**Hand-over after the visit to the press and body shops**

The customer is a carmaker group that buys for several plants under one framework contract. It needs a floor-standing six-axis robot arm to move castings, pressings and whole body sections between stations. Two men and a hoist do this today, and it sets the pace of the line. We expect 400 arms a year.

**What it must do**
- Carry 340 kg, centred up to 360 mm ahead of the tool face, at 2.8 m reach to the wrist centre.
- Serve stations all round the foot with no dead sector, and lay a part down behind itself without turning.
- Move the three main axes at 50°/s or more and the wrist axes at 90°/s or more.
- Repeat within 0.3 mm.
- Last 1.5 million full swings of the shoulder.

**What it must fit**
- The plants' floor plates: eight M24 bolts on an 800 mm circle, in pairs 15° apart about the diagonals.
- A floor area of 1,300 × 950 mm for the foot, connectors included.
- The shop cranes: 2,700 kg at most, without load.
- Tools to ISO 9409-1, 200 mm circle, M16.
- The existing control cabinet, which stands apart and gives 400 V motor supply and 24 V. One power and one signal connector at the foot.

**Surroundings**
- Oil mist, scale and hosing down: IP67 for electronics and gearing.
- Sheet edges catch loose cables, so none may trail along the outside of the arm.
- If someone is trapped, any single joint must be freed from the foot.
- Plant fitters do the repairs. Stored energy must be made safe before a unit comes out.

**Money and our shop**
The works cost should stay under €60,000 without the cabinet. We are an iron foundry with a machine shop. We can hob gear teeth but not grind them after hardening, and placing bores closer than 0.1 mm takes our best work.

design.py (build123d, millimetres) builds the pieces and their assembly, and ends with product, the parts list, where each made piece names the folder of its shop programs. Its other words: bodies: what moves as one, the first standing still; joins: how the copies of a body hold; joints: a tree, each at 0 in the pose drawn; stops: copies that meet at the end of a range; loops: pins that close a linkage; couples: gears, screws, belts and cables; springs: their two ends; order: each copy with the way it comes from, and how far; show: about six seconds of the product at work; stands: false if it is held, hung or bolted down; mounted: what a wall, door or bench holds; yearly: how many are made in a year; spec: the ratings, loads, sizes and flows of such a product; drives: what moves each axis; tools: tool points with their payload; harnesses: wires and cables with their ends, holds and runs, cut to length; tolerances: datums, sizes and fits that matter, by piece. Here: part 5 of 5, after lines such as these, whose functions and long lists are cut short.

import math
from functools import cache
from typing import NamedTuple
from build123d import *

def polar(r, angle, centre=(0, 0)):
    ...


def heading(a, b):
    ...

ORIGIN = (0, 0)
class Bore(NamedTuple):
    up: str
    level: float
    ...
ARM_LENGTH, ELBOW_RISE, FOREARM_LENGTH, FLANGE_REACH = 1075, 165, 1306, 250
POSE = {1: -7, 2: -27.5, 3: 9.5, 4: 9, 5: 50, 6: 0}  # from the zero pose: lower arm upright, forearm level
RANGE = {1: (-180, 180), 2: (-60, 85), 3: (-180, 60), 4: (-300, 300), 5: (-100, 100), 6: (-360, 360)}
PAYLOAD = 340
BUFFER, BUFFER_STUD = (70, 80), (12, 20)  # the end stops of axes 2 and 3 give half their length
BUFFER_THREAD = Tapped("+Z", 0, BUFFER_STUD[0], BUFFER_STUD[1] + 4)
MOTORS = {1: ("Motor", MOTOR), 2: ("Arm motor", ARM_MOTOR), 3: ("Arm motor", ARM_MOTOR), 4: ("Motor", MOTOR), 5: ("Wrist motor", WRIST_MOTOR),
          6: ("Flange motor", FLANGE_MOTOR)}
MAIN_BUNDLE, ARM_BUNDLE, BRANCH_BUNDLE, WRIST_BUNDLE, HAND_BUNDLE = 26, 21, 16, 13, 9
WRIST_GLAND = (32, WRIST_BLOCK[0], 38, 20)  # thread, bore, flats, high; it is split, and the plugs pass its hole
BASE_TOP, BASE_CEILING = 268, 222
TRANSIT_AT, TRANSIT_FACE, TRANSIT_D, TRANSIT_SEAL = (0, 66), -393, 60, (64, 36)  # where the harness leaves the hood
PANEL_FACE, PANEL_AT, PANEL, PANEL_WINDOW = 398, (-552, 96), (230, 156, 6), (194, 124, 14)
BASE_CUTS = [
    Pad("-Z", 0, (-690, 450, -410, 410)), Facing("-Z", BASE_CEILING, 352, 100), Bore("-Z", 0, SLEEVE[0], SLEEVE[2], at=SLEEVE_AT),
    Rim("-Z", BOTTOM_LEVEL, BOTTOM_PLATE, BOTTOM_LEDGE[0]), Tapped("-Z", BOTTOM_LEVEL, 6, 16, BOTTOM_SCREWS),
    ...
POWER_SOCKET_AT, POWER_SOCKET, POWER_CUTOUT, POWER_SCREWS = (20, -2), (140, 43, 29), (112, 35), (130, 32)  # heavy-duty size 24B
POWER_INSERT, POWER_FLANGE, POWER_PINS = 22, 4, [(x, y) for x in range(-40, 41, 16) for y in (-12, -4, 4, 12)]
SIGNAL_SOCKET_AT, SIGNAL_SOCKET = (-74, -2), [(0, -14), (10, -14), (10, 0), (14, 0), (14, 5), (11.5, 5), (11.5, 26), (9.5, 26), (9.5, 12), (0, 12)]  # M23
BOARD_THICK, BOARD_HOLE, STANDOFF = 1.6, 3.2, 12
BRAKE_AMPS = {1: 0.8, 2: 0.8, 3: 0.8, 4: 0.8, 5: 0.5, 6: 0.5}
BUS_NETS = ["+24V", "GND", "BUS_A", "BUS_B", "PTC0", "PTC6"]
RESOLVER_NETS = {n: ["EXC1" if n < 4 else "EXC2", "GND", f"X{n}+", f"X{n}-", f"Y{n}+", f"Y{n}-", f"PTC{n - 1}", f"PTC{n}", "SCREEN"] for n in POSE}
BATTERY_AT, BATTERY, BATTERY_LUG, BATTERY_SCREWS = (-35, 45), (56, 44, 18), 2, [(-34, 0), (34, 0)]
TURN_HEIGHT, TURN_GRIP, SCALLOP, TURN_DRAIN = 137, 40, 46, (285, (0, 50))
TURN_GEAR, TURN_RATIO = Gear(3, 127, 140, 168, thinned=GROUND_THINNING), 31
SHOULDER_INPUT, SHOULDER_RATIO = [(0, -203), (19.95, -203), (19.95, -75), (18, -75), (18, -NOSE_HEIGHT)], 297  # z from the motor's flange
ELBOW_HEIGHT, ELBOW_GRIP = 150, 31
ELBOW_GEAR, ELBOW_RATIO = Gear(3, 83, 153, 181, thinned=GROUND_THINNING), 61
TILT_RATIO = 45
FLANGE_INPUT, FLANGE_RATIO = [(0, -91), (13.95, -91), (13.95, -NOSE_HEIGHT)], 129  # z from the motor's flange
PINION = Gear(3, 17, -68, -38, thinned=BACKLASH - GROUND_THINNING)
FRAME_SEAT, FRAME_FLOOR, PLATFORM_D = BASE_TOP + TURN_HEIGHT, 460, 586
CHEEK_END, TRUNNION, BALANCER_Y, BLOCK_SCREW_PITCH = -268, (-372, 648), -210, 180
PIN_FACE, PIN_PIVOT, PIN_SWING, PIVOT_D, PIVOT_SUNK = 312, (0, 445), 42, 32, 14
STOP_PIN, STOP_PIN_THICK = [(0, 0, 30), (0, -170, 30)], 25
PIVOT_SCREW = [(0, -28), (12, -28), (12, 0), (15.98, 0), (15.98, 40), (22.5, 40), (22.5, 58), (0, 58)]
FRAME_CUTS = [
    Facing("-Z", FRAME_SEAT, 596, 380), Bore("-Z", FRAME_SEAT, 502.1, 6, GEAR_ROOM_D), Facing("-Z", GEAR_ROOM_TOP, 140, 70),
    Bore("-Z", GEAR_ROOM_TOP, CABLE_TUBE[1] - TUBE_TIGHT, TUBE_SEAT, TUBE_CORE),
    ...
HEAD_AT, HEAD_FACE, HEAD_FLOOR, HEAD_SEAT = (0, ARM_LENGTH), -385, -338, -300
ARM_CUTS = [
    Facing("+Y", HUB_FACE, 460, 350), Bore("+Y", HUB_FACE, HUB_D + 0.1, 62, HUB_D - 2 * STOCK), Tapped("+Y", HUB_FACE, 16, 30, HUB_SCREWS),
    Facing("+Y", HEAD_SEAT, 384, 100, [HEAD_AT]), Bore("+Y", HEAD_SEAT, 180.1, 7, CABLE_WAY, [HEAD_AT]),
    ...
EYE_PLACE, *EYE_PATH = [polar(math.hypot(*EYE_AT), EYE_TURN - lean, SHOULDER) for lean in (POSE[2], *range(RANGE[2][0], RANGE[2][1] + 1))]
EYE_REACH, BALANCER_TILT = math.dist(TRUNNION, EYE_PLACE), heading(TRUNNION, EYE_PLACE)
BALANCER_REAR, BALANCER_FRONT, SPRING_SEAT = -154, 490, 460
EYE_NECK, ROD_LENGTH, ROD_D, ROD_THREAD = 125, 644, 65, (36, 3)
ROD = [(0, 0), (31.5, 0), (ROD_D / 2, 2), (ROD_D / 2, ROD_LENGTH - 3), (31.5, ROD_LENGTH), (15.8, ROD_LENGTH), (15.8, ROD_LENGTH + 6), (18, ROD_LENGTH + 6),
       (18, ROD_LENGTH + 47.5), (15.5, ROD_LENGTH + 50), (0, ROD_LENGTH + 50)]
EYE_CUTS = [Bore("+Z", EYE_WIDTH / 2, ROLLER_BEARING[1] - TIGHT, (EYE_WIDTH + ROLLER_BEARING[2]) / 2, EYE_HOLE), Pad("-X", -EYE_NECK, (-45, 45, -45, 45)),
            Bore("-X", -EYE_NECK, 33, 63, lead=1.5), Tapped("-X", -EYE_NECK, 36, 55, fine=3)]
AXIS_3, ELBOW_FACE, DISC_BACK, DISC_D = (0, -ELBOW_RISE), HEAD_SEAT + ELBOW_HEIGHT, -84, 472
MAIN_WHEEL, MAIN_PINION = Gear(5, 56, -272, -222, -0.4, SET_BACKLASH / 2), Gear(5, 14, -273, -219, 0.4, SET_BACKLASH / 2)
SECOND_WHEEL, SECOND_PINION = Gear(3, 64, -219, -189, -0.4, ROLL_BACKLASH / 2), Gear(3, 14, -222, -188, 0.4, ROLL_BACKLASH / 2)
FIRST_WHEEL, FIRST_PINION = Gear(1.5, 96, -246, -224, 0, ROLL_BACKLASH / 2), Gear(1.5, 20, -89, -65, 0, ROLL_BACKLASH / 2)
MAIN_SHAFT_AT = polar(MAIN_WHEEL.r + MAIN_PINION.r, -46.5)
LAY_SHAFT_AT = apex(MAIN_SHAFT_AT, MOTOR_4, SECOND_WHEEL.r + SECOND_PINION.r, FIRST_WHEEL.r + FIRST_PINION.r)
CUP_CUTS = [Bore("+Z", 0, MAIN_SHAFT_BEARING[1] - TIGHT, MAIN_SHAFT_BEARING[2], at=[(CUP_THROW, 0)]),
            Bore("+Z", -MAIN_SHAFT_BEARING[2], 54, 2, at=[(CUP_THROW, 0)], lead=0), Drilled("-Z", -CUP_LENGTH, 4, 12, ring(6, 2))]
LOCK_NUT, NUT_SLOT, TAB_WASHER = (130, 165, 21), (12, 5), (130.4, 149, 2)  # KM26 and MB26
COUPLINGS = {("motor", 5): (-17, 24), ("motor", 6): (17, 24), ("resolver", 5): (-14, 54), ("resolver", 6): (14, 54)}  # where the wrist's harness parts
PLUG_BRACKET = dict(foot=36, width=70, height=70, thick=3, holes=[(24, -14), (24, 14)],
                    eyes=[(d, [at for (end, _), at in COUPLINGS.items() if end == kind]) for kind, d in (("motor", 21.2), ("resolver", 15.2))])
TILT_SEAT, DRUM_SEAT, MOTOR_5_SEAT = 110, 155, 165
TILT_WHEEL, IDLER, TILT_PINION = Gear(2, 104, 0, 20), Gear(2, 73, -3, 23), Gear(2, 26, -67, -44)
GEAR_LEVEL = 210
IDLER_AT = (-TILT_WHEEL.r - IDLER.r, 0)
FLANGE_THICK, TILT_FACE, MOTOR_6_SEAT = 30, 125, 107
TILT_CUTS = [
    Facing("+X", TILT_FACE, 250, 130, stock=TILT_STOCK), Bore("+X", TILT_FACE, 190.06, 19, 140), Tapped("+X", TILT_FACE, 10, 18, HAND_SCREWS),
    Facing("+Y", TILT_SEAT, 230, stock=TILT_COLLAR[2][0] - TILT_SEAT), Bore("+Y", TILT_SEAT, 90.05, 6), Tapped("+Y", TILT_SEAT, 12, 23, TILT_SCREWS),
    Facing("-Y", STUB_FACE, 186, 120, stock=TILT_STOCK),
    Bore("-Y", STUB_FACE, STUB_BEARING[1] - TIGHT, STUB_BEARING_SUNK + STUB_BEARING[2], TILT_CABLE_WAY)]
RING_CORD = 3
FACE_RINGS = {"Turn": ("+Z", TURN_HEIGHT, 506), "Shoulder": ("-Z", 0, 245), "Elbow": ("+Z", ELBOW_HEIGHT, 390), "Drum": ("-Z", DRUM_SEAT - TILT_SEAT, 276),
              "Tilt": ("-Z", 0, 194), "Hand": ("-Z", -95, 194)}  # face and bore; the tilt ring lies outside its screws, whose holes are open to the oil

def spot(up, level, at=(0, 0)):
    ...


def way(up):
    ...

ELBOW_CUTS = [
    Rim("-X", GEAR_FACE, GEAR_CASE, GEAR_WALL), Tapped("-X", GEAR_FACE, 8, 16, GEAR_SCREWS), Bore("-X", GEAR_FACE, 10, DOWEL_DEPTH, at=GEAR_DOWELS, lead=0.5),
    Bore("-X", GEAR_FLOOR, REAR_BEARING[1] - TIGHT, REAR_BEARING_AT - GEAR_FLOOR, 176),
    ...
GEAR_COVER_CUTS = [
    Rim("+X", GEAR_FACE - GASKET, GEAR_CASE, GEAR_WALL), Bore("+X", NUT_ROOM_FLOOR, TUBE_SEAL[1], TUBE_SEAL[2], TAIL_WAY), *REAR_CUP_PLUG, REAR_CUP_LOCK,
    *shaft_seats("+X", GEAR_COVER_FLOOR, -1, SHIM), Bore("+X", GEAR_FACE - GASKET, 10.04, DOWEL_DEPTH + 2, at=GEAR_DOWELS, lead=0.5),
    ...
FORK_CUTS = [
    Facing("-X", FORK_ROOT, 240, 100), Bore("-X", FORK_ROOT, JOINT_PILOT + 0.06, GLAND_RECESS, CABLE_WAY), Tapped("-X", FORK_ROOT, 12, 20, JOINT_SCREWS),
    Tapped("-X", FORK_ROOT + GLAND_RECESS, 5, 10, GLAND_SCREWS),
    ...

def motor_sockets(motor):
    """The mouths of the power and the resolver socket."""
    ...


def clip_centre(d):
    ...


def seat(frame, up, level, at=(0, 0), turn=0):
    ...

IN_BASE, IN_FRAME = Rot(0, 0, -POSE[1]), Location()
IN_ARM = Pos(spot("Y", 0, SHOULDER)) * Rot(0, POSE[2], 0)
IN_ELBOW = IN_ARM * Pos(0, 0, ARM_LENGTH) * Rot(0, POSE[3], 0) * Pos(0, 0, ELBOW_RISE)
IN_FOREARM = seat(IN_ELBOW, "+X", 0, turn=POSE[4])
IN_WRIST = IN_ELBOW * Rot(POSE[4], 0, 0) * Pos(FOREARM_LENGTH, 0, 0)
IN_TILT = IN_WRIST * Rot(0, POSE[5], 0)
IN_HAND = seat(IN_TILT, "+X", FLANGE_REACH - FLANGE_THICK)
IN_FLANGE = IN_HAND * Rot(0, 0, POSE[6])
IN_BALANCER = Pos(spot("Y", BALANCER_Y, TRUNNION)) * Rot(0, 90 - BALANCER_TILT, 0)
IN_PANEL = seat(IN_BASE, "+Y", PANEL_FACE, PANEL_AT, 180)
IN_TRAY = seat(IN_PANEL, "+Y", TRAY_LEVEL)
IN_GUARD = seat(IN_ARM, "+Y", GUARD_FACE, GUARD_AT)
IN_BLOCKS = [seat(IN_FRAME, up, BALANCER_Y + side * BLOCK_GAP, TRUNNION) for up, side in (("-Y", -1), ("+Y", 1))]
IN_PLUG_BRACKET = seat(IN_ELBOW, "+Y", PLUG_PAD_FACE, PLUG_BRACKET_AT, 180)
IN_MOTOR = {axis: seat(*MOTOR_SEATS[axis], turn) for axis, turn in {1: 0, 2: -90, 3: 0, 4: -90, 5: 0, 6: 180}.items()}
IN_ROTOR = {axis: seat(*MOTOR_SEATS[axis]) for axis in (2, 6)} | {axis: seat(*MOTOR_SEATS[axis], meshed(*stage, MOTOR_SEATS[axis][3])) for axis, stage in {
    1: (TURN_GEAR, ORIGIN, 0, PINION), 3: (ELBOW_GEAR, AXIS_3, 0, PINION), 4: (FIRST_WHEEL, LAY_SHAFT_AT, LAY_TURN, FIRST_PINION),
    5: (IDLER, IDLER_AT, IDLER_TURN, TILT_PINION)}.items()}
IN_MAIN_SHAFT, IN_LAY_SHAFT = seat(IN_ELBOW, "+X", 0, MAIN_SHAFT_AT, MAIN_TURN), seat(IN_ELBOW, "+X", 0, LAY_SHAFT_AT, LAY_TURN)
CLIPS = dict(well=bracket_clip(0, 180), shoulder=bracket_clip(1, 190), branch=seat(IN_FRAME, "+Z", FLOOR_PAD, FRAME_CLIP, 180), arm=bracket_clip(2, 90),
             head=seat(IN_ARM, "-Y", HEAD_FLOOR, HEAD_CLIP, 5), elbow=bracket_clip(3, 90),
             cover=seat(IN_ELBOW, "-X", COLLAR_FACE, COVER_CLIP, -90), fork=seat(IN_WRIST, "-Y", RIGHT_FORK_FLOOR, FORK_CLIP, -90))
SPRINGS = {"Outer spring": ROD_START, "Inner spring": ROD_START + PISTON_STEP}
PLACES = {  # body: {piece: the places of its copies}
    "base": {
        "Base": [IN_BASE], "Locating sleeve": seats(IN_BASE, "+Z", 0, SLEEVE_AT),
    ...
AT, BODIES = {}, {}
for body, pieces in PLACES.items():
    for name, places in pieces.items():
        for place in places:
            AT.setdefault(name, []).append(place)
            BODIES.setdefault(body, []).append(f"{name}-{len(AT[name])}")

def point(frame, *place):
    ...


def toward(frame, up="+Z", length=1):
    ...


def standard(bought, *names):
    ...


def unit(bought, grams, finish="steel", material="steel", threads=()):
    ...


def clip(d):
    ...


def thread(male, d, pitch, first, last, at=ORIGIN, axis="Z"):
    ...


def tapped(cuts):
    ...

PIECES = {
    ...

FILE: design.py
    "Idler bearing inner ring": unit("double row ball bearing 3205, 25 x 52 x 20.6", 90, material="bearing steel 100Cr6"),
    "Stub bearing outer ring": unit("sealed ball bearing 6020, 100 x 150 x 24, 60 kN", 600, material="bearing steel 100Cr6"),
    "Stub bearing inner ring": unit("sealed ball bearing 6020, 100 x 150 x 24, 60 kN", 650, material="bearing steel 100Cr6"),
    "Tube seal": unit("rotary shaft seal 110 x 130 x 12, type A", 100, "black rubber", "rubber NBR"),
    "Elbow seal": unit("rotary shaft seal 80 x 100 x 10, type A", 60, "black rubber", "rubber NBR"),
    "Front seal": unit("rotary shaft seal 190 x 220 x 15, type A", 300, "black rubber", "rubber NBR"),
    "Stub seal": unit("rotary shaft seal 110 x 150 x 13, type A", 190, "black rubber", "rubber NBR"),
    "Rod seal": unit("rod wiper seal 65 x 80 x 10", 35, "black rubber", "rubber NBR"),
    "Cover O-ring": unit("O-ring 338 x 4", 17, "black rubber", "rubber NBR"),
    "Motor O-ring": unit("O-ring 134 x 3", 4, "black rubber", "rubber NBR"),
    "Wrist motor O-ring": unit("O-ring 114 x 3", 3, "black rubber", "rubber NBR"),
    **{f"{name} O-ring": unit(f"O-ring {bore} x {RING_CORD}", round(bore / 35), "black rubber", "rubber NBR") for name, (*_, bore) in FACE_RINGS.items()},
    "Panel seal": unit("closed-cell EPDM foam cord 4 x 655, joined to a ring", 4, "black rubber", "foam"),
    "Bottom seal": unit("closed-cell EPDM foam cord 4 x 1795, joined to a ring", 11, "black rubber", "foam"),
    "Button boot": unit("silicone sealing boot for a push button, hole 11, panel 6", 1, "black rubber", "silicone"),
    "Harness grommet": unit("split sealing grommet, bore 38, for a hole of 60", 95, "black rubber", "rubber NBR"),
    "Base potting": unit("polyurethane potting resin, cast round and between the cores", 45, "black plastic", "TPU"),
    "Wrist potting": unit("polyurethane potting resin, cast round and between the cores", 11, "black plastic", "TPU"),
    "Main shim": unit("shim rings DIN 988 60 x 75, stacked to suit", 6),
    "Lay shim": unit("shim rings DIN 988 37 x 47, stacked to suit", 2.5),
    "Preload shim": unit("shim rings 140 x 160, stacked to suit", 73),
    "Idler circlip": dict(unit("bore circlip DIN 472 52 x 2, groove 55 x 2.15", 9, "blackened steel", "spring steel"), flexible=True),
    "Pinion key": unit("parallel key DIN 6885 A 8 x 7 x 25", 10),
    "Wrist pinion key": unit("parallel key DIN 6885 A 5 x 5 x 25", 5),
    "Diamond pin": unit("diamond locating pin 10 x 30, hardened", 14),
    "Guide bush": unit("wrapped bush 65 x 70 x 60, PTFE lined", 240, "bronze", "phosphor bronze"),
    "Trunnion bush": unit("wrapped bush 80 x 85 x 40, PTFE lined", 200, "bronze", "phosphor bronze"),
    "Damper": unit("polyurethane stop buffer 36 x 40 with steel sleeve, for M10", 50, "#e8834a plastic", "TPU"),
    "Stop buffer": unit("polyurethane stop buffer 70 x 80, 95 Shore A, on a steel base with stud M12", 480, "#d4601a plastic", "TPU",
                        [thread(True, BUFFER_STUD[0], BUFFER_THREAD.pitch, 0, -BUFFER_STUD[1])]),
    "Lock nut": unit("shaft lock nut KM26, M130x2", 1250, threads=[thread(False, 130, 2, 0, LOCK_NUT[2])]),
    "Tab washer": unit("tab washer MB26 for a shaft lock nut, 130 x 2", 70),
    "Main key": unit("parallel key DIN 6885 A 20 x 12 x 45", 78),
    "Second key": unit("parallel key DIN 6885 A 14 x 9 x 25", 21),
    "Small key": unit("parallel key DIN 6885 A 8 x 7 x 18", 7),
    **dict.fromkeys(("Oil plug", "Cup plug"), unit("screw plug DIN908 M20x1.5 with sealing ring", 42, threads=[thread(True, 20, 1.5, 0, -14)])),
    "Pivot screw": unit("shoulder screw 32 x 40, M24, 12.9", 560, threads=[thread(True, 24, 3, 0, PIVOT_SCREW[0][1])]),
    "Power socket": unit("heavy-duty bulkhead connector size 24B, six modules of 4 crimp pins, 830 V 40 A, and a leading earth", 380, "grey paint",
                         "aluminium A380"),
    "Earth screw": unit("earthing screw M6 x 10, toothed under its head", 4, "zinc steel", threads=[thread(True, 6, 1, 0, -10)]),
    "Signal socket": unit("circular panel connector M23, 12 pins", 60, "nickel", "brass C360", [thread(True, 20, 1.5, 0, -14)]),
    "Release button": unit("sealed push button for boards, 12 x 12, 24 V 3 A", 3, "black plastic", "PA6"),
    "Battery": unit("lithium battery pack 7.2 V 3.6 Ah with protection, thermistor and lead", 70, "blue plastic", "ABS"),
    "Standoff": unit("hexagon standoff M3 x 12, male-female", 2.6, "brass", "brass C360",
                     [thread(True, 3, 0.5, 0, -4), thread(False, 3, 0.5, STANDOFF, STANDOFF - 7)]),
    "Wrist gland": unit("split cable gland M32x1.5, clamps 18 to 21, IP67", 30, "black plastic", "PA6", [thread(True, 32, 1.5, 0, -8)]),
    "Main cable clip": clip(MAIN_BUNDLE),
    "Arm cable clip": clip(ARM_BUNDLE),
    "Branch cable clip": clip(BRANCH_BUNDLE),
    "Wrist cable clip": clip(WRIST_BUNDLE),
    "Hand cable clip": clip(HAND_BUNDLE),
    **standard("ISO7040 M6", "Clip nut"),
    **standard("ISO2338 10x30", "Cover dowel"),
    **standard("ISO4762 M20x70", "Base screw", "Frame screw"),
    **standard("ISO4762 M20x80", "Shoulder screw"),
    **standard("ISO4762 M16x70", "Hub screw"),
    **standard("ISO4762 M16x60", "Head screw"),
    **standard("ISO4762 M16x100", "Block screw"),
    **standard("ISO4762 M12x35", "Motor screw"),
    **standard("ISO4762 M8x80", "Pinion screw"),
    **standard("ISO4762 M5x50", "Wrist pinion screw"),
    **standard("ISO4762 M8x40", "Idler screw"),
    **standard("ISO4762 M12x40", "Plate screw", "Piston screw", "Wrist screw"),
    **standard("ISO4762 M12x50", "Elbow screw"),
    **standard("ISO4762 M12x60", "Extender screw"),
    **standard("ISO4762 M12x100", "Tilt screw"),
    **standard("ISO4762 M10x25", "Damper screw"),
    **standard("ISO4762 M10x40", "Guide screw", "Drum screw", "Hand screw", "Flange screw"),
    **standard("ISO4762 M8x25", "Securing screw", "Gear cover screw", "Wrist motor screw", "Stub screw"),
    **standard("ISO4762 M6x16", "Bottom screw", "Panel screw", "Ring screw", "Bracket screw, thread lock", "Clip screw", "Cap screw", "Rear cap screw",
               "Left cover screw", "Right cover screw"),
    **standard("ISO4762 M4x10", "Socket screw"),
    **standard("ISO4762 M3x6", "Board screw", "Battery screw"),
    **standard("ISO7380 M10x16", "Boss screw"),
    **standard("ISO7380 M6x10", "Short screw, thread lock", "Tray screw"),
    **standard("ISO4762 M4x12", "Button guard screw"),
    **standard("ISO7380 M5x12", "Gland plate screw"),
    **standard("ISO7045 M6x16", "Guard screw, thread lock"),
    **standard("ISO4026 M8x20", "Cup set screw"),
    **standard("ISO4026 M10x25", "Support set screw"),
    **standard("ISO4026 M20x20", "Puller plug"),
    **standard("ISO4026 M8x12", "Jacking plug"),
    **standard("ISO4032 M12", "Extender nut"),
}
PIECES["Piston rod"]["threads"] = [thread(True, *ROD_THREAD, ROD_LENGTH + 6, ROD[-1][1])]
PIECES["Rod eye"]["threads"] = tapped(EYE_CUTS)


def hinge(name, parent, body, frame, up="+Z", at=ORIGIN, level=0, **more):
    return {"name": name, "type": "hinge", "on": parent, "moves": body, "at": point(frame, *spot(up, level, at)), "axis": toward(frame, up), **more}


def span(values):
    return [math.floor(min(values)), math.ceil(max(values))]


def axis_joint(number, *where):
    """The range is the controller's. The stops of axes 1, 2, 3 and 5 lie one to two degrees beyond it."""
    return hinge(f"axis {number}", *where, range=[end - POSE[number] for end in RANGE[number]])


JOINTS = [
    axis_joint(1, "base", "frame", IN_FRAME, "+Z", ORIGIN, BASE_TOP + TURN_HEIGHT / 2), axis_joint(2, "frame", "lower arm", IN_ARM, "+Y"),
    axis_joint(3, "lower arm", "elbow", IN_ELBOW, "+Y", AXIS_3, HEAD_SEAT + ELBOW_HEIGHT / 2), axis_joint(4, "elbow", "forearm", IN_ELBOW, "+X"),
    axis_joint(5, "forearm", "tilt", IN_WRIST, "+Y"), axis_joint(6, "tilt", "flange", IN_HAND),
    hinge("input 1", "frame", "input 1", IN_FRAME, "+Z", ORIGIN, FRAME_SEAT), hinge("input 3", "elbow", "input 3", IN_ELBOW, "+Y", AXIS_3, ELBOW_FACE),
    hinge("main shaft", "elbow", "main shaft", IN_MAIN_SHAFT, level=MAIN_WHEEL.z1), hinge("lay shaft", "elbow", "lay shaft", IN_LAY_SHAFT, level=MAIN_WHEEL.z1),
    hinge("input 5", "forearm", "input 5", IN_WRIST, "-Y", ORIGIN, DRUM_SEAT), hinge("idler", "forearm", "idler", IN_WRIST, "-Y", IDLER_AT, GEAR_LEVEL),
    *[hinge(f"rotor {axis}", link, f"rotor {axis}", IN_MOTOR[axis])
      for axis, link in {1: "frame", 2: "frame", 3: "elbow", 4: "elbow", 5: "forearm", 6: "tilt"}.items()],
    hinge("balancer", "frame", "balancer", IN_BALANCER, "+Y", range=span([BALANCER_TILT - heading(TRUNNION, eye) for eye in EYE_PATH])),
    {"name": "rod", "type": "slide", "on": "balancer", "moves": "rod", "at": point(IN_BALANCER, 0, 0, BALANCER_FRONT), "axis": toward(IN_BALANCER),
     "range": span([math.dist(TRUNNION, eye) - EYE_REACH for eye in EYE_PATH])},
    hinge("stop pin", "frame", "stop pin", IN_FRAME, "+Y", PIN_PIVOT, PIN_FACE + STOP_PIN_THICK / 2, range=[-PIN_SWING, PIN_SWING], holds_by="load"),
]


def reduced(follows, axis, ratio, part, output="carrier"):
    return {"follows": follows, "drive": f"axis {axis}", "ratio": ratio, "between": [f"Reducer {axis} input {part}-1", f"Reducer {axis} {output}-1"],
            "unit": True}


def geared(follows, drive, pinion, wheel, *between):
    return {"follows": follows, "drive": drive, "ratio": -wheel.teeth / pinion.teeth, "between": list(between)}


COUPLES = [
    reduced("input 1", 1, TURN_RATIO, "gear"), geared("rotor 1", "input 1", PINION, TURN_GEAR, "Motor pinion-1", "Reducer 1 input gear-1"),
    reduced("rotor 2", 2, -SHOULDER_RATIO, "shaft", "case"),
    reduced("input 3", 3, ELBOW_RATIO, "gear"), geared("rotor 3", "input 3", PINION, ELBOW_GEAR, "Motor pinion-2", "Reducer 3 input gear-1"),
    geared("main shaft", "axis 4", MAIN_PINION, MAIN_WHEEL, "Main shaft-1", "Main gear-1"),
    geared("lay shaft", "main shaft", SECOND_PINION, SECOND_WHEEL, "Lay shaft-1", "Second gear-1"),
    geared("rotor 4", "lay shaft", FIRST_PINION, FIRST_WHEEL, "Forearm pinion-1", "First gear-1"),
    reduced("input 5", 5, -TILT_RATIO, "shaft"), geared("idler", "input 5", IDLER, TILT_WHEEL, "Idler gear-1", "Tilt gear-1"),
    geared("rotor 5", "idler", TILT_PINION, IDLER, "Tilt pinion-1", "Idler gear-1"),
    reduced("rotor 6", 6, FLANGE_RATIO, "shaft"),
]

# Bought bushes, pins and lip seals are drawn without their oversize
PRESSED = [
    ("Locating sleeve-1", "Base-1"), ("Locating sleeve-2", "Base-1"), ("Tube seal-1", "Reducer 1 carrier-1"), ("Elbow seal-1", "Reducer 3 carrier-1"),
    ("Tube seal-2", "Gear cover-1"),
    ("Cable tube-1", "Frame-1"), ("Elbow tube-1", "Elbow housing-1"), ("Support shaft-1", "Frame-1"), ("Cover dowel-1", "Elbow housing-1"),
    ("Diamond pin-1", "Elbow housing-1"),
    ("Trunnion bush-1", "Trunnion block-1"), ("Trunnion bush-2", "Trunnion block-2"), ("Guide bush-1", "Guide tube-1"), ("Rod seal-1", "Guide tube-1"),
    ("Guide bush-2", "Guide tube-1"), ("Front seal-1", "Elbow housing-1"),
    ("Roller bearing outer ring-1", "Lower arm-1"), ("Roller bearing outer ring-2", "Rod eye-1"),
    *[(f"Eye spacer-{k}", piece) for k in (1, 2) for piece in ("Roller bearing inner ring-2", "Eye shaft-1")],
    ("Motor pinion-1", "Motor rotor-1"), ("Reducer 2 input shaft-1", "Arm motor rotor-1"), ("Motor pinion-2", "Arm motor rotor-2"),
    ("Forearm pinion-1", "Motor rotor-2"),
    ("Tilt pinion-1", "Wrist motor rotor-1"), ("Reducer 6 input shaft-1", "Flange motor rotor-1"),
    ("First gear-1", "Lay shaft-1"), ("Second gear-1", "Main shaft-1"), ("Main gear-1", "Forearm-1"), ("Tilt gear-1", "Reducer 5 input shaft-1"),
    ("Idler bearing inner ring-1", "Idler pin-1"), ("Idler bearing outer ring-1", "Idler gear-1"), ("Stub bearing inner ring-1", "Bearing stub-1"),
    ("Stub bearing outer ring-1", "Tilt housing-1"), ("Stub seal-1", "Tilt housing-1"),
    *[(f"{end} bearing {race} ring-1", piece) for end in ("Rear", "Front") for race, piece in (("inner", "Forearm-1"), ("outer", "Elbow housing-1"))],
    *[(f"{shaft} shaft bearing inner ring-{k}", f"{shaft} shaft-1") for shaft in ("Main", "Lay") for k in (1, 2)],
    *[(f"Main shaft bearing outer ring-{k}", f"Eccentric cup-{k}") for k in (1, 2)],
    ("Lay shaft bearing outer ring-1", "Elbow housing-1"), ("Lay shaft bearing outer ring-2", "Gear cover-1"),
    ("Cover O-ring-1", "Lower arm-1"), ("Cover O-ring-1", "Elbow cover-1"), ("Harness grommet-1", "Base-1"),
    ("Base potting-1", "Harness grommet-1"), *[(f"Wrist potting-{k}", f"Wrist gland-{k}") for k in (1, 2)],
    *[(f"Button boot-{axis}", "Connector panel-1") for axis in POSE],
]


def named(names):
    """Copies by name; a piece's name alone stands for all its copies."""
    return [copy for name in names for copy in ([f"{name}-{k + 1}" for k in range(len(AT[name]))] if name in AT else [name])]


def start(*names):
    return {"put": named(names)}


def put(frame, up, travel, *names):
    return {"put": named(names), "from": toward(frame, up), "travel": travel}


def drive_in(name, travel, first=1, last=None):
    """Copies of one piece that go in along their own axis."""
    return put(AT[name][first - 1], "+Z", travel, *(f"{name}-{k}" for k in range(first, (last or len(AT[name])) + 1)))


def reach_in(name, travel):
    """Screws between the forearm's flanges come in from the side, one by one."""
    outward = [Vector(*polar(60, heading(ORIGIN, point(IN_FOREARM.inverse() * place)))) for place in AT[name]]
    return [{"put": [copy], "path": [toward(place, "+Z", travel), list((IN_FOREARM * Pos(out)).position - IN_FOREARM.position)]}
            for copy, place, out in zip(named([name]), AT[name], outward)]


def one(name, number, travel):
    return drive_in(name, travel, number, number)


def group(name, *steps):
    return {"group": name, "steps": list(steps)}


def reducer(axis, *rings, wheel=()):
    """A reducer gets its wheel and its O-rings on the bench, where an anvil backs its input shaft. A shaft that is keyed to its motor comes with that."""
    parts = [name for name in AT if name.startswith(f"Reducer {axis}") and name not in PLACES[f"rotor {axis}"]]
    return group(f"reducer {axis}", start(*parts), *wheel, *[drive_in(f"{name} O-ring", 70) for name in rings])


def bearing(name, number=1):
    return f"{name} bearing outer ring-{number}", f"{name} bearing inner ring-{number}"


def fit_motor(axis):
    (shaft, pinion, key, screw), place = BODIES[f"rotor {axis}"], IN_ROTOR[axis]
    size, number = ("Motor", axis) if axis < 5 else ("Wrist motor", axis - 4)
    return [group(f"pinion {axis}", start(pinion), put(place, "+X", 30, key)),
            group(f"motor {axis}", start(shaft.replace("rotor", "stator"), shaft), put(place, "-Z", 30, f"{size} O-ring-{number}"),
                  put(place, "-Z", 50, f"@pinion {axis}"), put(place, "-Z", 240, screw)),
            put(place, "+Z", 450, f"@motor {axis}"), drive_in(f"{size} screw", 400, 4 * number - 3, 4 * number)]


def fit_clip(size, number, screw, nut):
    return [one(f"{size} cable clip", number, 60), one("Clip screw", screw, 60), one("Clip nut", nut, 30)]


def fit_cup(number, up):
    return group(f"cup {number}", start(f"Eccentric cup-{number}"), put(IN_ELBOW, up, 30, *bearing("Main shaft", number)))


def fit_gland_plate(number):
    return [one("Gland gasket", number, 30), one("Gland plate", number, 60), drive_in("Gland plate screw", 30, 6 * number - 5, 6 * number),
            one("Wrist gland", number, 30), one("Wrist potting", number, 50)]


# The cups of taper bearings are pressed into their housings before the cones. A press holds the springs down while the eye is screwed on and the balancer
# closed; jacking screws then hold the piston until the blocks are fitted. The wrist brings its harness, which is drawn through the forearm as the wrist
# goes on. The panel is plugged up outside its window. The potting is cast on the harness at the bench.
# Grommet, glands, clips and guard are closed round the harness when it has been drawn in
ORDER = [
    start("Base"), put(IN_BASE, "-Z", 50, "Locating sleeve"), put(IN_BASE, "-X", 80, "Harness grommet"), put(IN_BASE, "-X", 80, "Base potting"),
    drive_in("Bottom seal", 30), put(IN_BASE, "-Z", 30, "Bottom plate"), drive_in("Bottom screw", 40), one("Earth screw", 2, 80),
    reducer(1, "Turn"), reducer(2, "Shoulder"), reducer(3, "Elbow"), reducer(6, "Hand"),
    reducer(5, "Drum", "Tilt", wheel=[put(IN_TILT, "+X", 40, "Small key-2"), drive_in("Tilt gear", 40)]),
    group("frame", start("Frame"), drive_in("Cable tube", 80), put(IN_FRAME, "-Z", 220, "@reducer 1"), put(IN_FRAME, "-Z", 40, "Tube seal-1"),
          drive_in("Frame screw", 180),
          one("Oil plug", 2, 60), put(IN_FRAME, "+Y", 40, "Stop pin"), drive_in("Pivot screw", 60), one("Oil plug", 1, 400), drive_in("Oil plug", 60, 3, 4),
          one("Tall bracket", 1, 700), one("Cable bracket", 1, 700), drive_in("Bracket screw, thread lock", 700, 1, 4), *fit_clip("Main", 1, 1, 1),
          *fit_clip("Arm", 1, 2, 2), drive_in("Branch cable clip", 700), one("Clip screw", 3, 700)),
    put(IN_FRAME, "+Z", 200, "@frame"), drive_in("Base screw", 320), *fit_motor(1),
    group("piston", start("Piston rod"), put(IN_BALANCER, "-Z", 50, "Piston"), drive_in("Piston screw", 60)),
    group("eye", start("Rod eye"), put(IN_FRAME, "+Y", 70, *bearing("Roller", 2)), one("Eye spacer", 1, 30), one("Eye spacer", 2, 30)),
    group("guide", start("Guide tube"), one("Guide bush", 1, 100), one("Guide bush", 2, 80), drive_in("Rod seal", 40)),
    group("balancer", start("Balancer housing"), put(IN_BALANCER, "+Z", 320, "@guide"), drive_in("Guide screw", 60),
          put(IN_BALANCER, "-Z", 680, "Outer spring"), put(IN_BALANCER, "-Z", 680, "Inner spring"), put(IN_BALANCER, "-Z", 780, "@piston"),
          put(IN_BALANCER, "+Z", 60, "@eye"),
          drive_in("Rear plate", 40), drive_in("Plate screw", 60)),
    group("guard", start("Cable guard"), one("Cable bracket", 2, 30), drive_in("Short screw, thread lock", 120), *fit_clip("Arm", 2, 4, 3)),
    group("lower arm", start("Lower arm"), drive_in("Boss screw", 40), put(IN_ARM, "-Y", 200, *bearing("Roller")), put(IN_GUARD, "+Z", 220, "@guard"),
          drive_in("Guard screw, thread lock", 100),
          put(IN_BALANCER, "-Z", 400, "@balancer"), drive_in("Eye shaft", 420), drive_in("Securing screw", 260),
          put(IN_ARM, "+Y", 160, "@reducer 2"), drive_in("Hub screw", 120), *[one("Stop buffer", k, 30) for k in (1, 2, 3, 4)]),
    {"put": ["@lower arm"], "path": [[0, -7, 0], [0, 0, 900]]},
    drive_in("Shoulder screw", 130), put(IN_FRAME, "-Y", 130, "Support shaft"), drive_in("Support set screw", 100), drive_in("Puller plug", 40),
    *[step for k in (1, 2) for step in (group(f"block {k}", start(f"Trunnion block-{k}"), put(IN_BLOCKS[k - 1], "-Z", 60, f"Trunnion bush-{k}")),
        put(IN_BLOCKS[k - 1], "+Z", 450, f"@block {k}"))],
    drive_in("Block screw", 350), drive_in("Balancer cap", 40), drive_in("Cap screw", 50), drive_in("Ring cover", 300), drive_in("Ring screw", 300),
    *fit_motor(2), fit_cup(1, "-X"), fit_cup(2, "+X"),
    group("main shaft", start("Main shaft"), put(IN_MAIN_SHAFT, "+X", 40, "Second key"), put(IN_ELBOW, "+X", 70, "Second gear"),
          put(IN_ELBOW, "+X", 30, "@cup 1")),
    group("lay shaft", start("Lay shaft"), put(IN_LAY_SHAFT, "+X", 40, "Small key-1"), put(IN_ELBOW, "-X", 90, "First gear"),
          put(IN_ELBOW, "+X", 30, *bearing("Lay shaft", 1)), put(IN_ELBOW, "-X", 30, *bearing("Lay shaft", 2))),
    # Neither shaft passes the other's wheel, so both are meshed in a carrying jig and go in together.
    group("gear train", {"put": ["@main shaft"]}, put(seat(IN_ELBOW, "+X", 0, MAIN_SHAFT_AT, heading(MAIN_SHAFT_AT, LAY_SHAFT_AT)), "+X", 90, "@lay shaft")),
    group("gear cover", start("Gear cover"), one("Tube seal", 2, 70), put(IN_ELBOW, "+X", 60, "Main shim", "Lay shim")),
    group("upper arm", start("Elbow housing"), put(IN_ELBOW, "+X", 90, *bearing("Front")), put(IN_ELBOW, "+X", 40, "Front seal"),
          put(IN_ELBOW, "+X", 620, "Forearm"),
          put(IN_ELBOW, "-X", 180, "Preload shim"), put(IN_ELBOW, "-X", 180, *bearing("Rear")), put(IN_ELBOW, "-X", 150, "Gear spacer"),
          *[{"put": [key], "path": [toward(place, "+X", 10), toward(IN_ELBOW, "-X", 120)]} for key, place in zip(named(["Main key"]), AT["Main key"])],
          put(IN_ELBOW, "-X", 170, "@gear train"),
          put(IN_ELBOW, "-X", 120, "Main gear"), drive_in("Tab washer", 60), drive_in("Lock nut", 60), put(IN_ELBOW, "-X", 60, "@cup 2"),
          drive_in("Cover dowel", 40), drive_in("Diamond pin", 40), put(IN_ELBOW, "-X", 80, "Gear gasket"), put(IN_ELBOW, "-X", 80, "@gear cover"),
          drive_in("Gear cover screw", 80), drive_in("Cup set screw", 300), one("Cup plug", 1, 450), one("Cup plug", 2, 40),
          drive_in("Oil plug", 50, 5, 6), drive_in("Oil plug", 450, 7, 8),
          drive_in("Elbow tube", 160), put(IN_ELBOW, "-Y", 220, "@reducer 3"), put(IN_ELBOW, "-Y", 30, "Elbow seal"), drive_in("Elbow screw", 180),
          one("Tall bracket", 2, 450), drive_in("Bracket screw, thread lock", 450, 5, 6), *fit_clip("Arm", 4, 6, 4),
          drive_in("Plug bracket", 40), drive_in("Bracket screw, thread lock", 90, 7, 8), *fit_motor(3), *fit_motor(4)),
    put(IN_ELBOW, "+Y", 800, "@upper arm"), drive_in("Head screw", 260), one("Arm cable clip", 3, 220), one("Clip screw", 5, 220), one("Earth screw", 3, 220),
    drive_in("Extender", 40), *reach_in("Extender screw", 70), *reach_in("Extender nut", 20),
    group("hand", {"put": ["@reducer 6"]}, *fit_motor(6), one("Oil plug", 11, 30), one("Oil plug", 12, 30)),
    group("tilt", start("Tilt housing"), put(IN_TILT, "-Y", 50, *bearing("Stub")), drive_in("Stub seal", 30), put(IN_TILT, "+X", 230, "@hand"),
          drive_in("Hand screw", 130), drive_in("Tool flange", 30), drive_in("Flange screw", 70)),
    group("idler", start("Idler gear"), put(IN_WRIST, "-Y", 40, *bearing("Idler")), drive_in("Idler circlip", 20), drive_in("Idler pin", 60)),
    group("wrist", start("Wrist fork"), *fit_gland_plate(2), drive_in("Damper", 60), drive_in("Damper screw", 60), put(IN_TILT, "+X", 450, "@tilt"),
          put(IN_WRIST, "+Y", 130, "@reducer 5"), drive_in("Drum screw", 100), drive_in("Tilt screw", 160),
          drive_in("Bearing stub", 110), drive_in("Stub screw", 70), *fit_motor(5),
          put(IN_WRIST, "+Y", 60, "@idler"), drive_in("Idler screw", 60),
          put(IN_WRIST, "+Y", 50, "Left gasket"), put(IN_WRIST, "+Y", 50, "Left cover"), drive_in("Left cover screw", 60), drive_in("Oil plug", 30, 9, 10),
          drive_in("Hand cable clip", 60), one("Clip screw", 8, 60)),
    put(IN_WRIST, "+X", 60, "@wrist"), *reach_in("Wrist screw", 50), *fit_gland_plate(1), drive_in("Wrist cable clip", 40), one("Clip screw", 7, 40),
    group("brake unit", start("Brake board"), drive_in("Release button", 20)),
    group("panel", start("Connector panel"), drive_in("Button boot", 20), drive_in("Button guard", 20), drive_in("Button guard screw", 30),
          drive_in("Power socket", 50), drive_in("Socket screw", 40),
          drive_in("Signal socket", 40), put(IN_PANEL, "-Z", 40, "Board tray"), drive_in("Tray screw", 220), one("Earth screw", 1, 220),
          drive_in("Standoff", 220, 1, 6), put(IN_PANEL, "-Z", 220, "@brake unit"), drive_in("Board screw", 220, 1, 6),
          drive_in("Standoff", 150, 7, 12), drive_in("Measuring board", 150), drive_in("Board screw", 150, 7, 12), drive_in("Battery", 150),
          drive_in("Battery screw", 150)),
    drive_in("Panel seal", 20), put(IN_PANEL, "+Z", 220, "@panel"), drive_in("Panel screw", 40),
    group("elbow cover", start("Elbow cover"), put(IN_ARM, "+Y", 20, "Cover O-ring"), drive_in("Jacking plug", 30)), put(IN_ARM, "-Y", 180, "@elbow cover"),
    put(IN_ELBOW, "-X", 60, "Rear cap"), drive_in("Rear cap screw", 100), put(IN_WRIST, "-Y", 40, "Right gasket"), put(IN_WRIST, "-Y", 40, "Right cover"),
    drive_in("Right cover screw", 60),
]

# ---- Wiring. The fuses, the drivers and the stop circuit, which cuts their supply and drops the brakes, stand in the controller's cabinet.
# Rails: six drivers of 400 V come in at the power socket. At 2.1 N m/A they give, lasting and for two seconds, 18 and 45 A (axes 1, 4), 23 and 50 A (2, 3),
# 9 and 20 A (5), 6 and 15 A (6). With them come 24 V 4.2 A for the brakes; 24 V 0.4 A and the RS-485 bus come in at the signal socket,
# and a battery of 7.2 V keeps the turn counts.
# Each motor has its phases from the socket, its earth from the socket's leading contact, two wires from the brake board, and a screened cable from its
# resolver and thermistor to the measuring board. Power runs as loose cores, which bear the twist of axes 1, 3 and 4, and enters each plug in one sleeve.
# The sleeves are closed polyurethane hoses. The lower arm carries no motor, so it has an earth wire of its own.
# The balancer leaves axis 2 at most 11.8 of the 21 kN m that weight and payload put on it; axis 3 bears 9.5 kN m.
DRIVES = {1: ("Motor", 1, 7000, 17000, 75), 2: ("Arm motor", 1, 12000, 22500, 60), 3: ("Arm motor", 2, 10500, 20000, 60),
          4: ("Motor", 2, 2900, 5500, 100), 5: ("Wrist motor", 1, 2750, 6000, 100), 6: ("Flange motor", 1, 1300, 3000, 160)}  # motor, rated, peak, speed
PHASES = {1: (4, 18), 2: (6, 23), 3: (6, 23), 4: (4, 18), 5: (1.5, 9), 6: (1, 6)}  # mm2, and the driver's lasting amps
MOTOR_PINS = {"M40 6": ["U", "V", "W", "PE", "+", "-"], "M23 6": ["1", "2", "6", "3", "4", "5"],
              "M17 7": ["1", "2", "3", "PE", "4", "5"]}  # U, V, W, the leading earth contact, brake
CORE = "mm2 PTFE flex 600 V"
SIGNAL_COLOURS = ["white", "brown", "green", "yellow", "grey", "pink", "blue", "red"]


def clipped(copy, place, d):
    x, z = clip_centre(d)
    return {"by": copy, "at": point(CLIPS[place], x, 0, z), "along": toward(CLIPS[place], "+Y")}


def gripped(name, number, size):
    gland = AT[name][number - 1]
    return {"by": f"{name}-{number}", "at": point(gland, 0, 0, size[3] / 3), "along": toward(gland)}


def breakout(frame, up, *place):
    return {"at": point(frame, *place), "along": toward(frame, up)}


def led(frame, *places):
    return [point(frame, *place) for place in places]


def plug(end, axis):
    return "M12 12" if end == "resolver" else MOTORS[axis][1]["plug"][0]


def motor_ends(*axes):
    return {f"{end} {axis}": {"on": "{} stator-{}".format(*DRIVES[axis]), "by": plug(end, axis), "at": point(IN_MOTOR[axis] * mouth.location),
                              "out": toward(IN_MOTOR[axis] * mouth.location), "keyed": f"insert coded for axis {axis}"}
            for axis in axes for end, mouth in zip(("motor", "resolver"), motor_sockets(MOTORS[axis][1]))}


def coupling_ends(side, other, **more):
    """The robot's harness ends in bulkhead sockets on the plug bracket, and the wrist's begins with their plugs."""
    return {f"{end} coupling {axis}": {"on": "Plug bracket-1", "by": plug(end, axis), "at": point(IN_PLUG_BRACKET, PLUG_BRACKET["thick"] / 2, *at),
                                       "out": toward(IN_PLUG_BRACKET, side), "mates": f"{other}.{end} coupling {axis}",
                                       "keyed": f"insert coded for axis {axis}", **more} for (end, axis), at in COUPLINGS.items()}


def motor_pins(end, axis):
    return [f"{end} {axis}.{pin}" for pin in MOTOR_PINS[plug("motor", axis)]]


def supply_pins(axis):
    return [*(f"power.{3 * axis - k}" for k in (2, 1, 0)), "earth splice.1", f"brake {axis}.1", f"brake {axis}.2"]


def motor_wires(axis, first, last):
    size, amps = PHASES[axis]
    cores = [*((f"{phase}{axis}", size, colour, amps) for phase, colour in zip("UVW", ("brown", "black", "grey"))), ("PE", size, "green-yellow", 0),
             (f"BRAKE{axis}", 0.5, "red", BRAKE_AMPS[axis]), ("GND", 0.5, "blue", BRAKE_AMPS[axis])]
    return [[net, a, b, f"{mm2} {CORE} {colour}", load] for (net, mm2, colour, load), a, b in zip(cores, first, last)]

def resolver_cable(axis, first, last):
    """The screen lies on the shells of the M12 plugs. Its drain wire goes through pin 9 of every plug to the board, and there to the chassis."""
    cores = zip(RESOLVER_NETS[axis], [*SIGNAL_COLOURS, "bare"], strict=True)
    return {"kind": "8x0.14 screened robot cable, twisted pairs", "d": 5.4, "from": f"{first} {axis}", "to": f"{last} {axis}",
            "cores": [[net, str(k), str(k), colour, 0.05] for k, (net, colour) in enumerate(cores, 1)]}


def panel_end(socket, plug, at, depth, **rating):
    return {"on": "Connector panel-1", "drawn": socket, "by": plug, "at": point(IN_PANEL, *at, PANEL[2] - depth), "out": toward(IN_PANEL, "-Z"), **rating}


def tied(*via):
    return {"via": list(via), "cover": "ties"}


def sleeved(*via):
    return {"via": list(via), "cover": "sleeve"}


def booted(*via):
    """A leg of a glue-lined shrink boot, which seals a breakout and gives the plug's gland a jacket to grip."""
    return {"via": list(via), "cover": "shrink"}


def to_motor(axis, hold, lengths, points):
    return [sleeved(hold, lengths[0], *points, f"motor {axis}"), [hold, lengths[1], *points, f"resolver {axis}"]]


ROBOT_HARNESS = {
    "name": "Robot", "after": "Clip screw-7",
    "ends": {"power": panel_end("Power socket-1", "heavy-duty 24", POWER_SOCKET_AT, POWER_INSERT, amps=40, mm2=6),
             "brake supply": {"board": "Brake board-1", "ref": "J1"},
             "earth splice": {"by": "splice", **breakout(IN_BASE, "-Y", -615, 190, 125)},
             "panel earth": {"on": "Earth screw-1", "by": "ring M6", "at": point(AT["Earth screw"][0]), "out": toward(IN_PANEL, "-X"),
                             "row": toward(IN_PANEL, "-Z")},
             "base earth": {"on": "Earth screw-2", "by": "ring M6", "at": point(AT["Earth screw"][1]), "out": toward(IN_BASE, "-Z"), "row": toward(IN_PANEL)},
             "arm earth": {"on": "Earth screw-3", "by": "ring M6", "at": point(AT["Earth screw"][2]), "out": toward(IN_ARM, "-X"), "row": toward(IN_ARM, "-Y")},
             **{f"{end} {axis}": {"board": board, "ref": f"J{10 + axis}", "keyed": "numbered sleeves and stepped lengths"}
                for axis in DRIVES for end, board in (("brake", "Brake board-1"), ("channel", "Measuring board-1"))},
             **motor_ends(1, 2, 3, 4), **coupling_ends("-X", "Wrist")},
    "holds": {"brakes": breakout(IN_BASE, "-Y", -560, 250, 148), "hood": breakout(IN_BASE, "-Y", -590, 110, 100),
              "base": {"by": "Harness grommet-1", **breakout(AT["Harness grommet"][0], "+Z", 0, 0, TRANSIT_SEAL[1] / 2)},
              "well": clipped("Main cable clip-1", "well", MAIN_BUNDLE),
              "frame": breakout(IN_FRAME, "-Z", 140, 10, 580), "branch": clipped("Branch cable clip-1", "branch", BRANCH_BUNDLE),
              "shoulder": clipped("Arm cable clip-1", "shoulder", ARM_BUNDLE), "arm": clipped("Arm cable clip-2", "arm", ARM_BUNDLE),
              "head": clipped("Arm cable clip-3", "head", ARM_BUNDLE), "elbow": clipped("Arm cable clip-4", "elbow", ARM_BUNDLE),
              "housing": breakout(IN_ELBOW, "+Y", 0, 265, -ELBOW_RISE), "couplings": breakout(IN_PLUG_BRACKET, "+X", -135, 0, 36)},
    "runs": [
        tied("power", 285, "hood"), ["power", 70, "brake supply"], ["panel earth", 340, "hood"], tied("brakes", 160, "hood"),
        ["earth splice", 95, "hood"], ["base earth", 380, "hood"],
        *[[f"brake {axis}", length, "brakes"] for axis, length in zip(DRIVES, (150, 140, 130, 125, 130, 145))],
        *[[f"channel {axis}", length, "hood"] for axis, length in zip(DRIVES, (185, 178, 162, 160, 150, 150))],
        tied("hood", 560, *led(IN_BASE, (-610, -80, 70), (-540, -150, 50), (-480, -70, 55)), "base"),  # this loop lets the panel come right out
        sleeved("base", 915, *led(IN_BASE, (-200, 0, 50), (-30, 0, 80), (10, 0, 230)), "well"),
        sleeved("well", 280, *led(IN_FRAME, (70, 5, 690)), "frame"), sleeved("frame", 245, *led(IN_FRAME, (170, 85, 508)), "branch"),
        *to_motor(1, "branch", (405, 440), led(IN_FRAME, (200, 300, 540), (235, 250, 670))),
        *to_motor(2, "branch", (420, 495), led(IN_FRAME, (220, 350, 490), (350, 420, 520))),
        sleeved("frame", 505, *led(IN_FRAME, (190, -90, 478), (345, -205, 474)), "shoulder"),
        sleeved("shoulder", 646, *led(IN_FRAME, (420, BALANCER_Y, 780)), "arm"),
        sleeved("arm", 675, *led(IN_ARM, (140, -260, 580), (5, -345, 880)), "head"), ["head", 100, "arm earth"],
        sleeved("head", 680, *led(IN_ARM, (-15, -335, 1050), (-5, -270, 1080)), "elbow"), sleeved("elbow", 43, "housing"),
        *to_motor(3, "housing", (445, 435), led(IN_ELBOW, (80, 350, -175), (215, 300, -240))),
        *to_motor(4, "housing", (275, 325), led(IN_ELBOW, (45, 335, -195), (92, 280, -205))),
        sleeved("housing", 240, *led(IN_ELBOW, (10, 355, -90)), "couplings"),
        *[run for axis in (5, 6) for run in (booted("couplings", 95, f"motor coupling {axis}"), ["couplings", 105, f"resolver coupling {axis}"])]],
    "wires": [["+24V_BRAKE", "power.21", "brake supply.1", "0.75 mm2 red", 1], ["GND", "power.22", "brake supply.2", "0.75 mm2 blue", 2.1],
              ["RELEASE", "power.23", "brake supply.3", "0.75 mm2 orange", 4.2], ["GND", "power.24", "brake supply.4", "0.75 mm2 blue", 2.1],
              *[["PE", end, "earth splice.1", f"6 {CORE} green-yellow"] for end in ("power.PE", "base earth.1", "panel earth.1", "arm earth.1")],
              *[wire for axis in DRIVES for wire in motor_wires(axis, supply_pins(axis), motor_pins("motor" if axis < 5 else "motor coupling", axis))]],
    "cables": [resolver_cable(axis, "channel", "resolver" if axis < 5 else "resolver coupling") for axis in DRIVES]}
WRIST_HARNESS = {
    "name": "Wrist", "after": "Clip screw-8",
    "ends": {**coupling_ends("+X", "Robot", after="Clip screw-7"), **motor_ends(5, 6)},
    "holds": {"couplings": breakout(IN_PLUG_BRACKET, "+X", 125, 0, 36),
              "cover": dict(clipped("Wrist cable clip-1", "cover", WRIST_BUNDLE), after="Clip screw-7"),
              "rear gland": dict(gripped("Wrist gland", 1, WRIST_GLAND), after="Wrist gland-1"), "front gland": gripped("Wrist gland", 2, WRIST_GLAND),
              "wrist": breakout(IN_WRIST, "-Y", -356, -70, 0), "fork": clipped("Hand cable clip-1", "fork", HAND_BUNDLE)},
    "runs": [
        *[run for axis in (5, 6) for run in (booted(f"motor coupling {axis}", 80, "couplings"), [f"resolver coupling {axis}", 90, "couplings"])],
        sleeved("couplings", 165, "cover"),
        sleeved("cover", 265, *led(IN_ELBOW, (-338, 116, 0), (-374, 40, 0)), "rear gland"), sleeved("rear gland", 1275, "front gland"),
        sleeved("front gland", 102, "wrist"),
        *to_motor(5, "wrist", (325, 210), led(IN_WRIST, (-316, -165, 0))), sleeved("wrist", 285, *led(IN_WRIST, (-310, -165, 50)), "fork"),
        *to_motor(6, "fork", (350, 300), led(IN_WRIST, (-85, -190, 10), (-50, -210, -55)))],
    "wires": [wire for axis in (5, 6) for wire in motor_wires(axis, motor_pins("motor coupling", axis), motor_pins("motor", axis))],
    "cables": [resolver_cable(axis, "resolver coupling", "resolver") for axis in (5, 6)]}
BUS_HARNESS = {
    "name": "Bus", "after": "Battery screw-1",
    "ends": {"signal": panel_end("Signal socket-1", "M23 12", SIGNAL_SOCKET_AT, -SIGNAL_SOCKET[0][1]), "board": {"board": "Measuring board-1", "ref": "J1"}},
    "runs": [{"via": ["signal", 110, "board"], "cover": "twisted"}],
    "wires": [[net, f"signal.{k}", f"board.{k}", f"AWG24 {colour}", 0.4] for k, (net, colour) in enumerate(zip(BUS_NETS, SIGNAL_COLOURS), 1)]}
BATTERY_HARNESS = {
    "name": "Battery", "after": "Battery screw-1",
    "ends": {"pack": {"on": "Battery-1", "by": "lead", "at": point(AT["Battery"][0], 0, 0, BATTERY[2]), "out": toward(IN_TRAY)},
             "board": {"board": "Measuring board-1", "ref": "J2"}},
    "runs": [["pack", 75, "board"]],
    "wires": [["VBAT", "pack.1", "board.1", "AWG24 red", 0.1], ["GND", "pack.2", "board.2", "AWG24 black", 0.1]]}


def pose(seconds, *angles):
    return {"move": {f"axis {axis}": angle - POSE[axis] for axis, angle in enumerate(angles, 1)}, "seconds": seconds}


def close_fits(cuts, position=0.1):
    """Bearing seats and pilot bores are held about their drawn size."""
    return {"general": "ISO 2768-mK", "features": [
        {"at": [round(v, 3) for v in spot(cut.up, cut.level, at) - way(cut.up) * min(cut.depth / 2, 15)], "d": cut.d, "size": "JS7" if cut.d <= 100 else "JS8",
         "position": position, "ra": 1.6}
        for cut in cuts if isinstance(cut, Bore) and cut.lead for at in cut.at]}


product = {
    "name": "Six-axis industrial robot arm, 340 kg at 2.8 m",
    "yearly": 400,
    "pieces": PIECES,
    "bodies": BODIES,
    "joins": [[*pair, "press"] for pair in PRESSED] + [[button, "Brake board-1", "solder"] for button in named(["Release button"])],
    "joints": JOINTS,
    "couples": COUPLES,
    "loops": [{"between": ["rod", "lower arm"], "at": point(IN_BALANCER, 0, 0, EYE_REACH), "axis": [0, 1, 0]}],
    "stops": [{"joint": "stop pin", "at": side * PIN_SWING, "between": ["Stop pin-1", "Frame-1"]} for side in (1, -1)],
    "springs": [{"copy": f"{name}-1", "from": ["rod", point(IN_BALANCER, 0, 0, level)], "to": ["balancer", point(IN_BALANCER, 0, 0, SPRING_SEAT)]}
                for name, level in SPRINGS.items()],
    "drives": [{"joint": f"axis {axis}", "by": [f"{motor} stator-{k}", f"{motor} rotor-{k}"], "rated": rated, "peak": peak, "speed": speed, "brake": True}
               for axis, (motor, k, rated, peak, speed) in DRIVES.items()],
    "tools": [{"on": "Tool flange-1", "at": point(IN_FLANGE, 0, 0, FLANGE_THICK),
               "payload_kg": PAYLOAD}],  # its centre may lie 360 ahead of the flange
    "harnesses": [ROBOT_HARNESS, WRIST_HARNESS, BUS_HARNESS, BATTERY_HARNESS],
    "order": ORDER,
    "show": [pose(1.4, -45, 30, 20, 0, 40, 0), pose(1, -45, -5, 5, 0, 90, 0), pose(1.8, 55, -10, -25, 100, 30, 180), pose(1.4, 55, 45, -10, 0, 55, 360),
             pose(2.4, *POSE.values())],
    # The spherical roller bearing of axis 2 and the spring of the frame's cheeks take up what the bores of that axis are out of line.
    "tolerances": {"Base": close_fits(BASE_CUTS), "Frame": close_fits(FRAME_CUTS, 0.12), "Lower arm": close_fits(ARM_CUTS, 0.15),
                   "Elbow housing": close_fits(ELBOW_CUTS, 0.08), "Gear cover": close_fits(GEAR_COVER_CUTS, 0.05), "Eccentric cup": close_fits(CUP_CUTS, 0.04),
                   "Wrist fork": close_fits(FORK_CUTS, 0.08), "Tilt housing": close_fits(TILT_CUTS), "Rod eye": close_fits(EYE_CUTS[:1])},
    "stands": False,
    "mounted": ["Base-1"],
    # IP67 is meant for the board room, the gear cases and the wrist; the well of the base, the lower arm and the balancer are not sealed
    "spec": {"grams": 2425000, "volts": 400, "ip": 67, "mates": [["Tool flange-1", "PCD 200"]],
             "loads": [{"on": "Tool flange-1", "newtons": round(9.81 * PAYLOAD), "way": [0, 0, -1], "at": point(IN_FLANGE, 0, 0, FLANGE_THICK)}]},
}
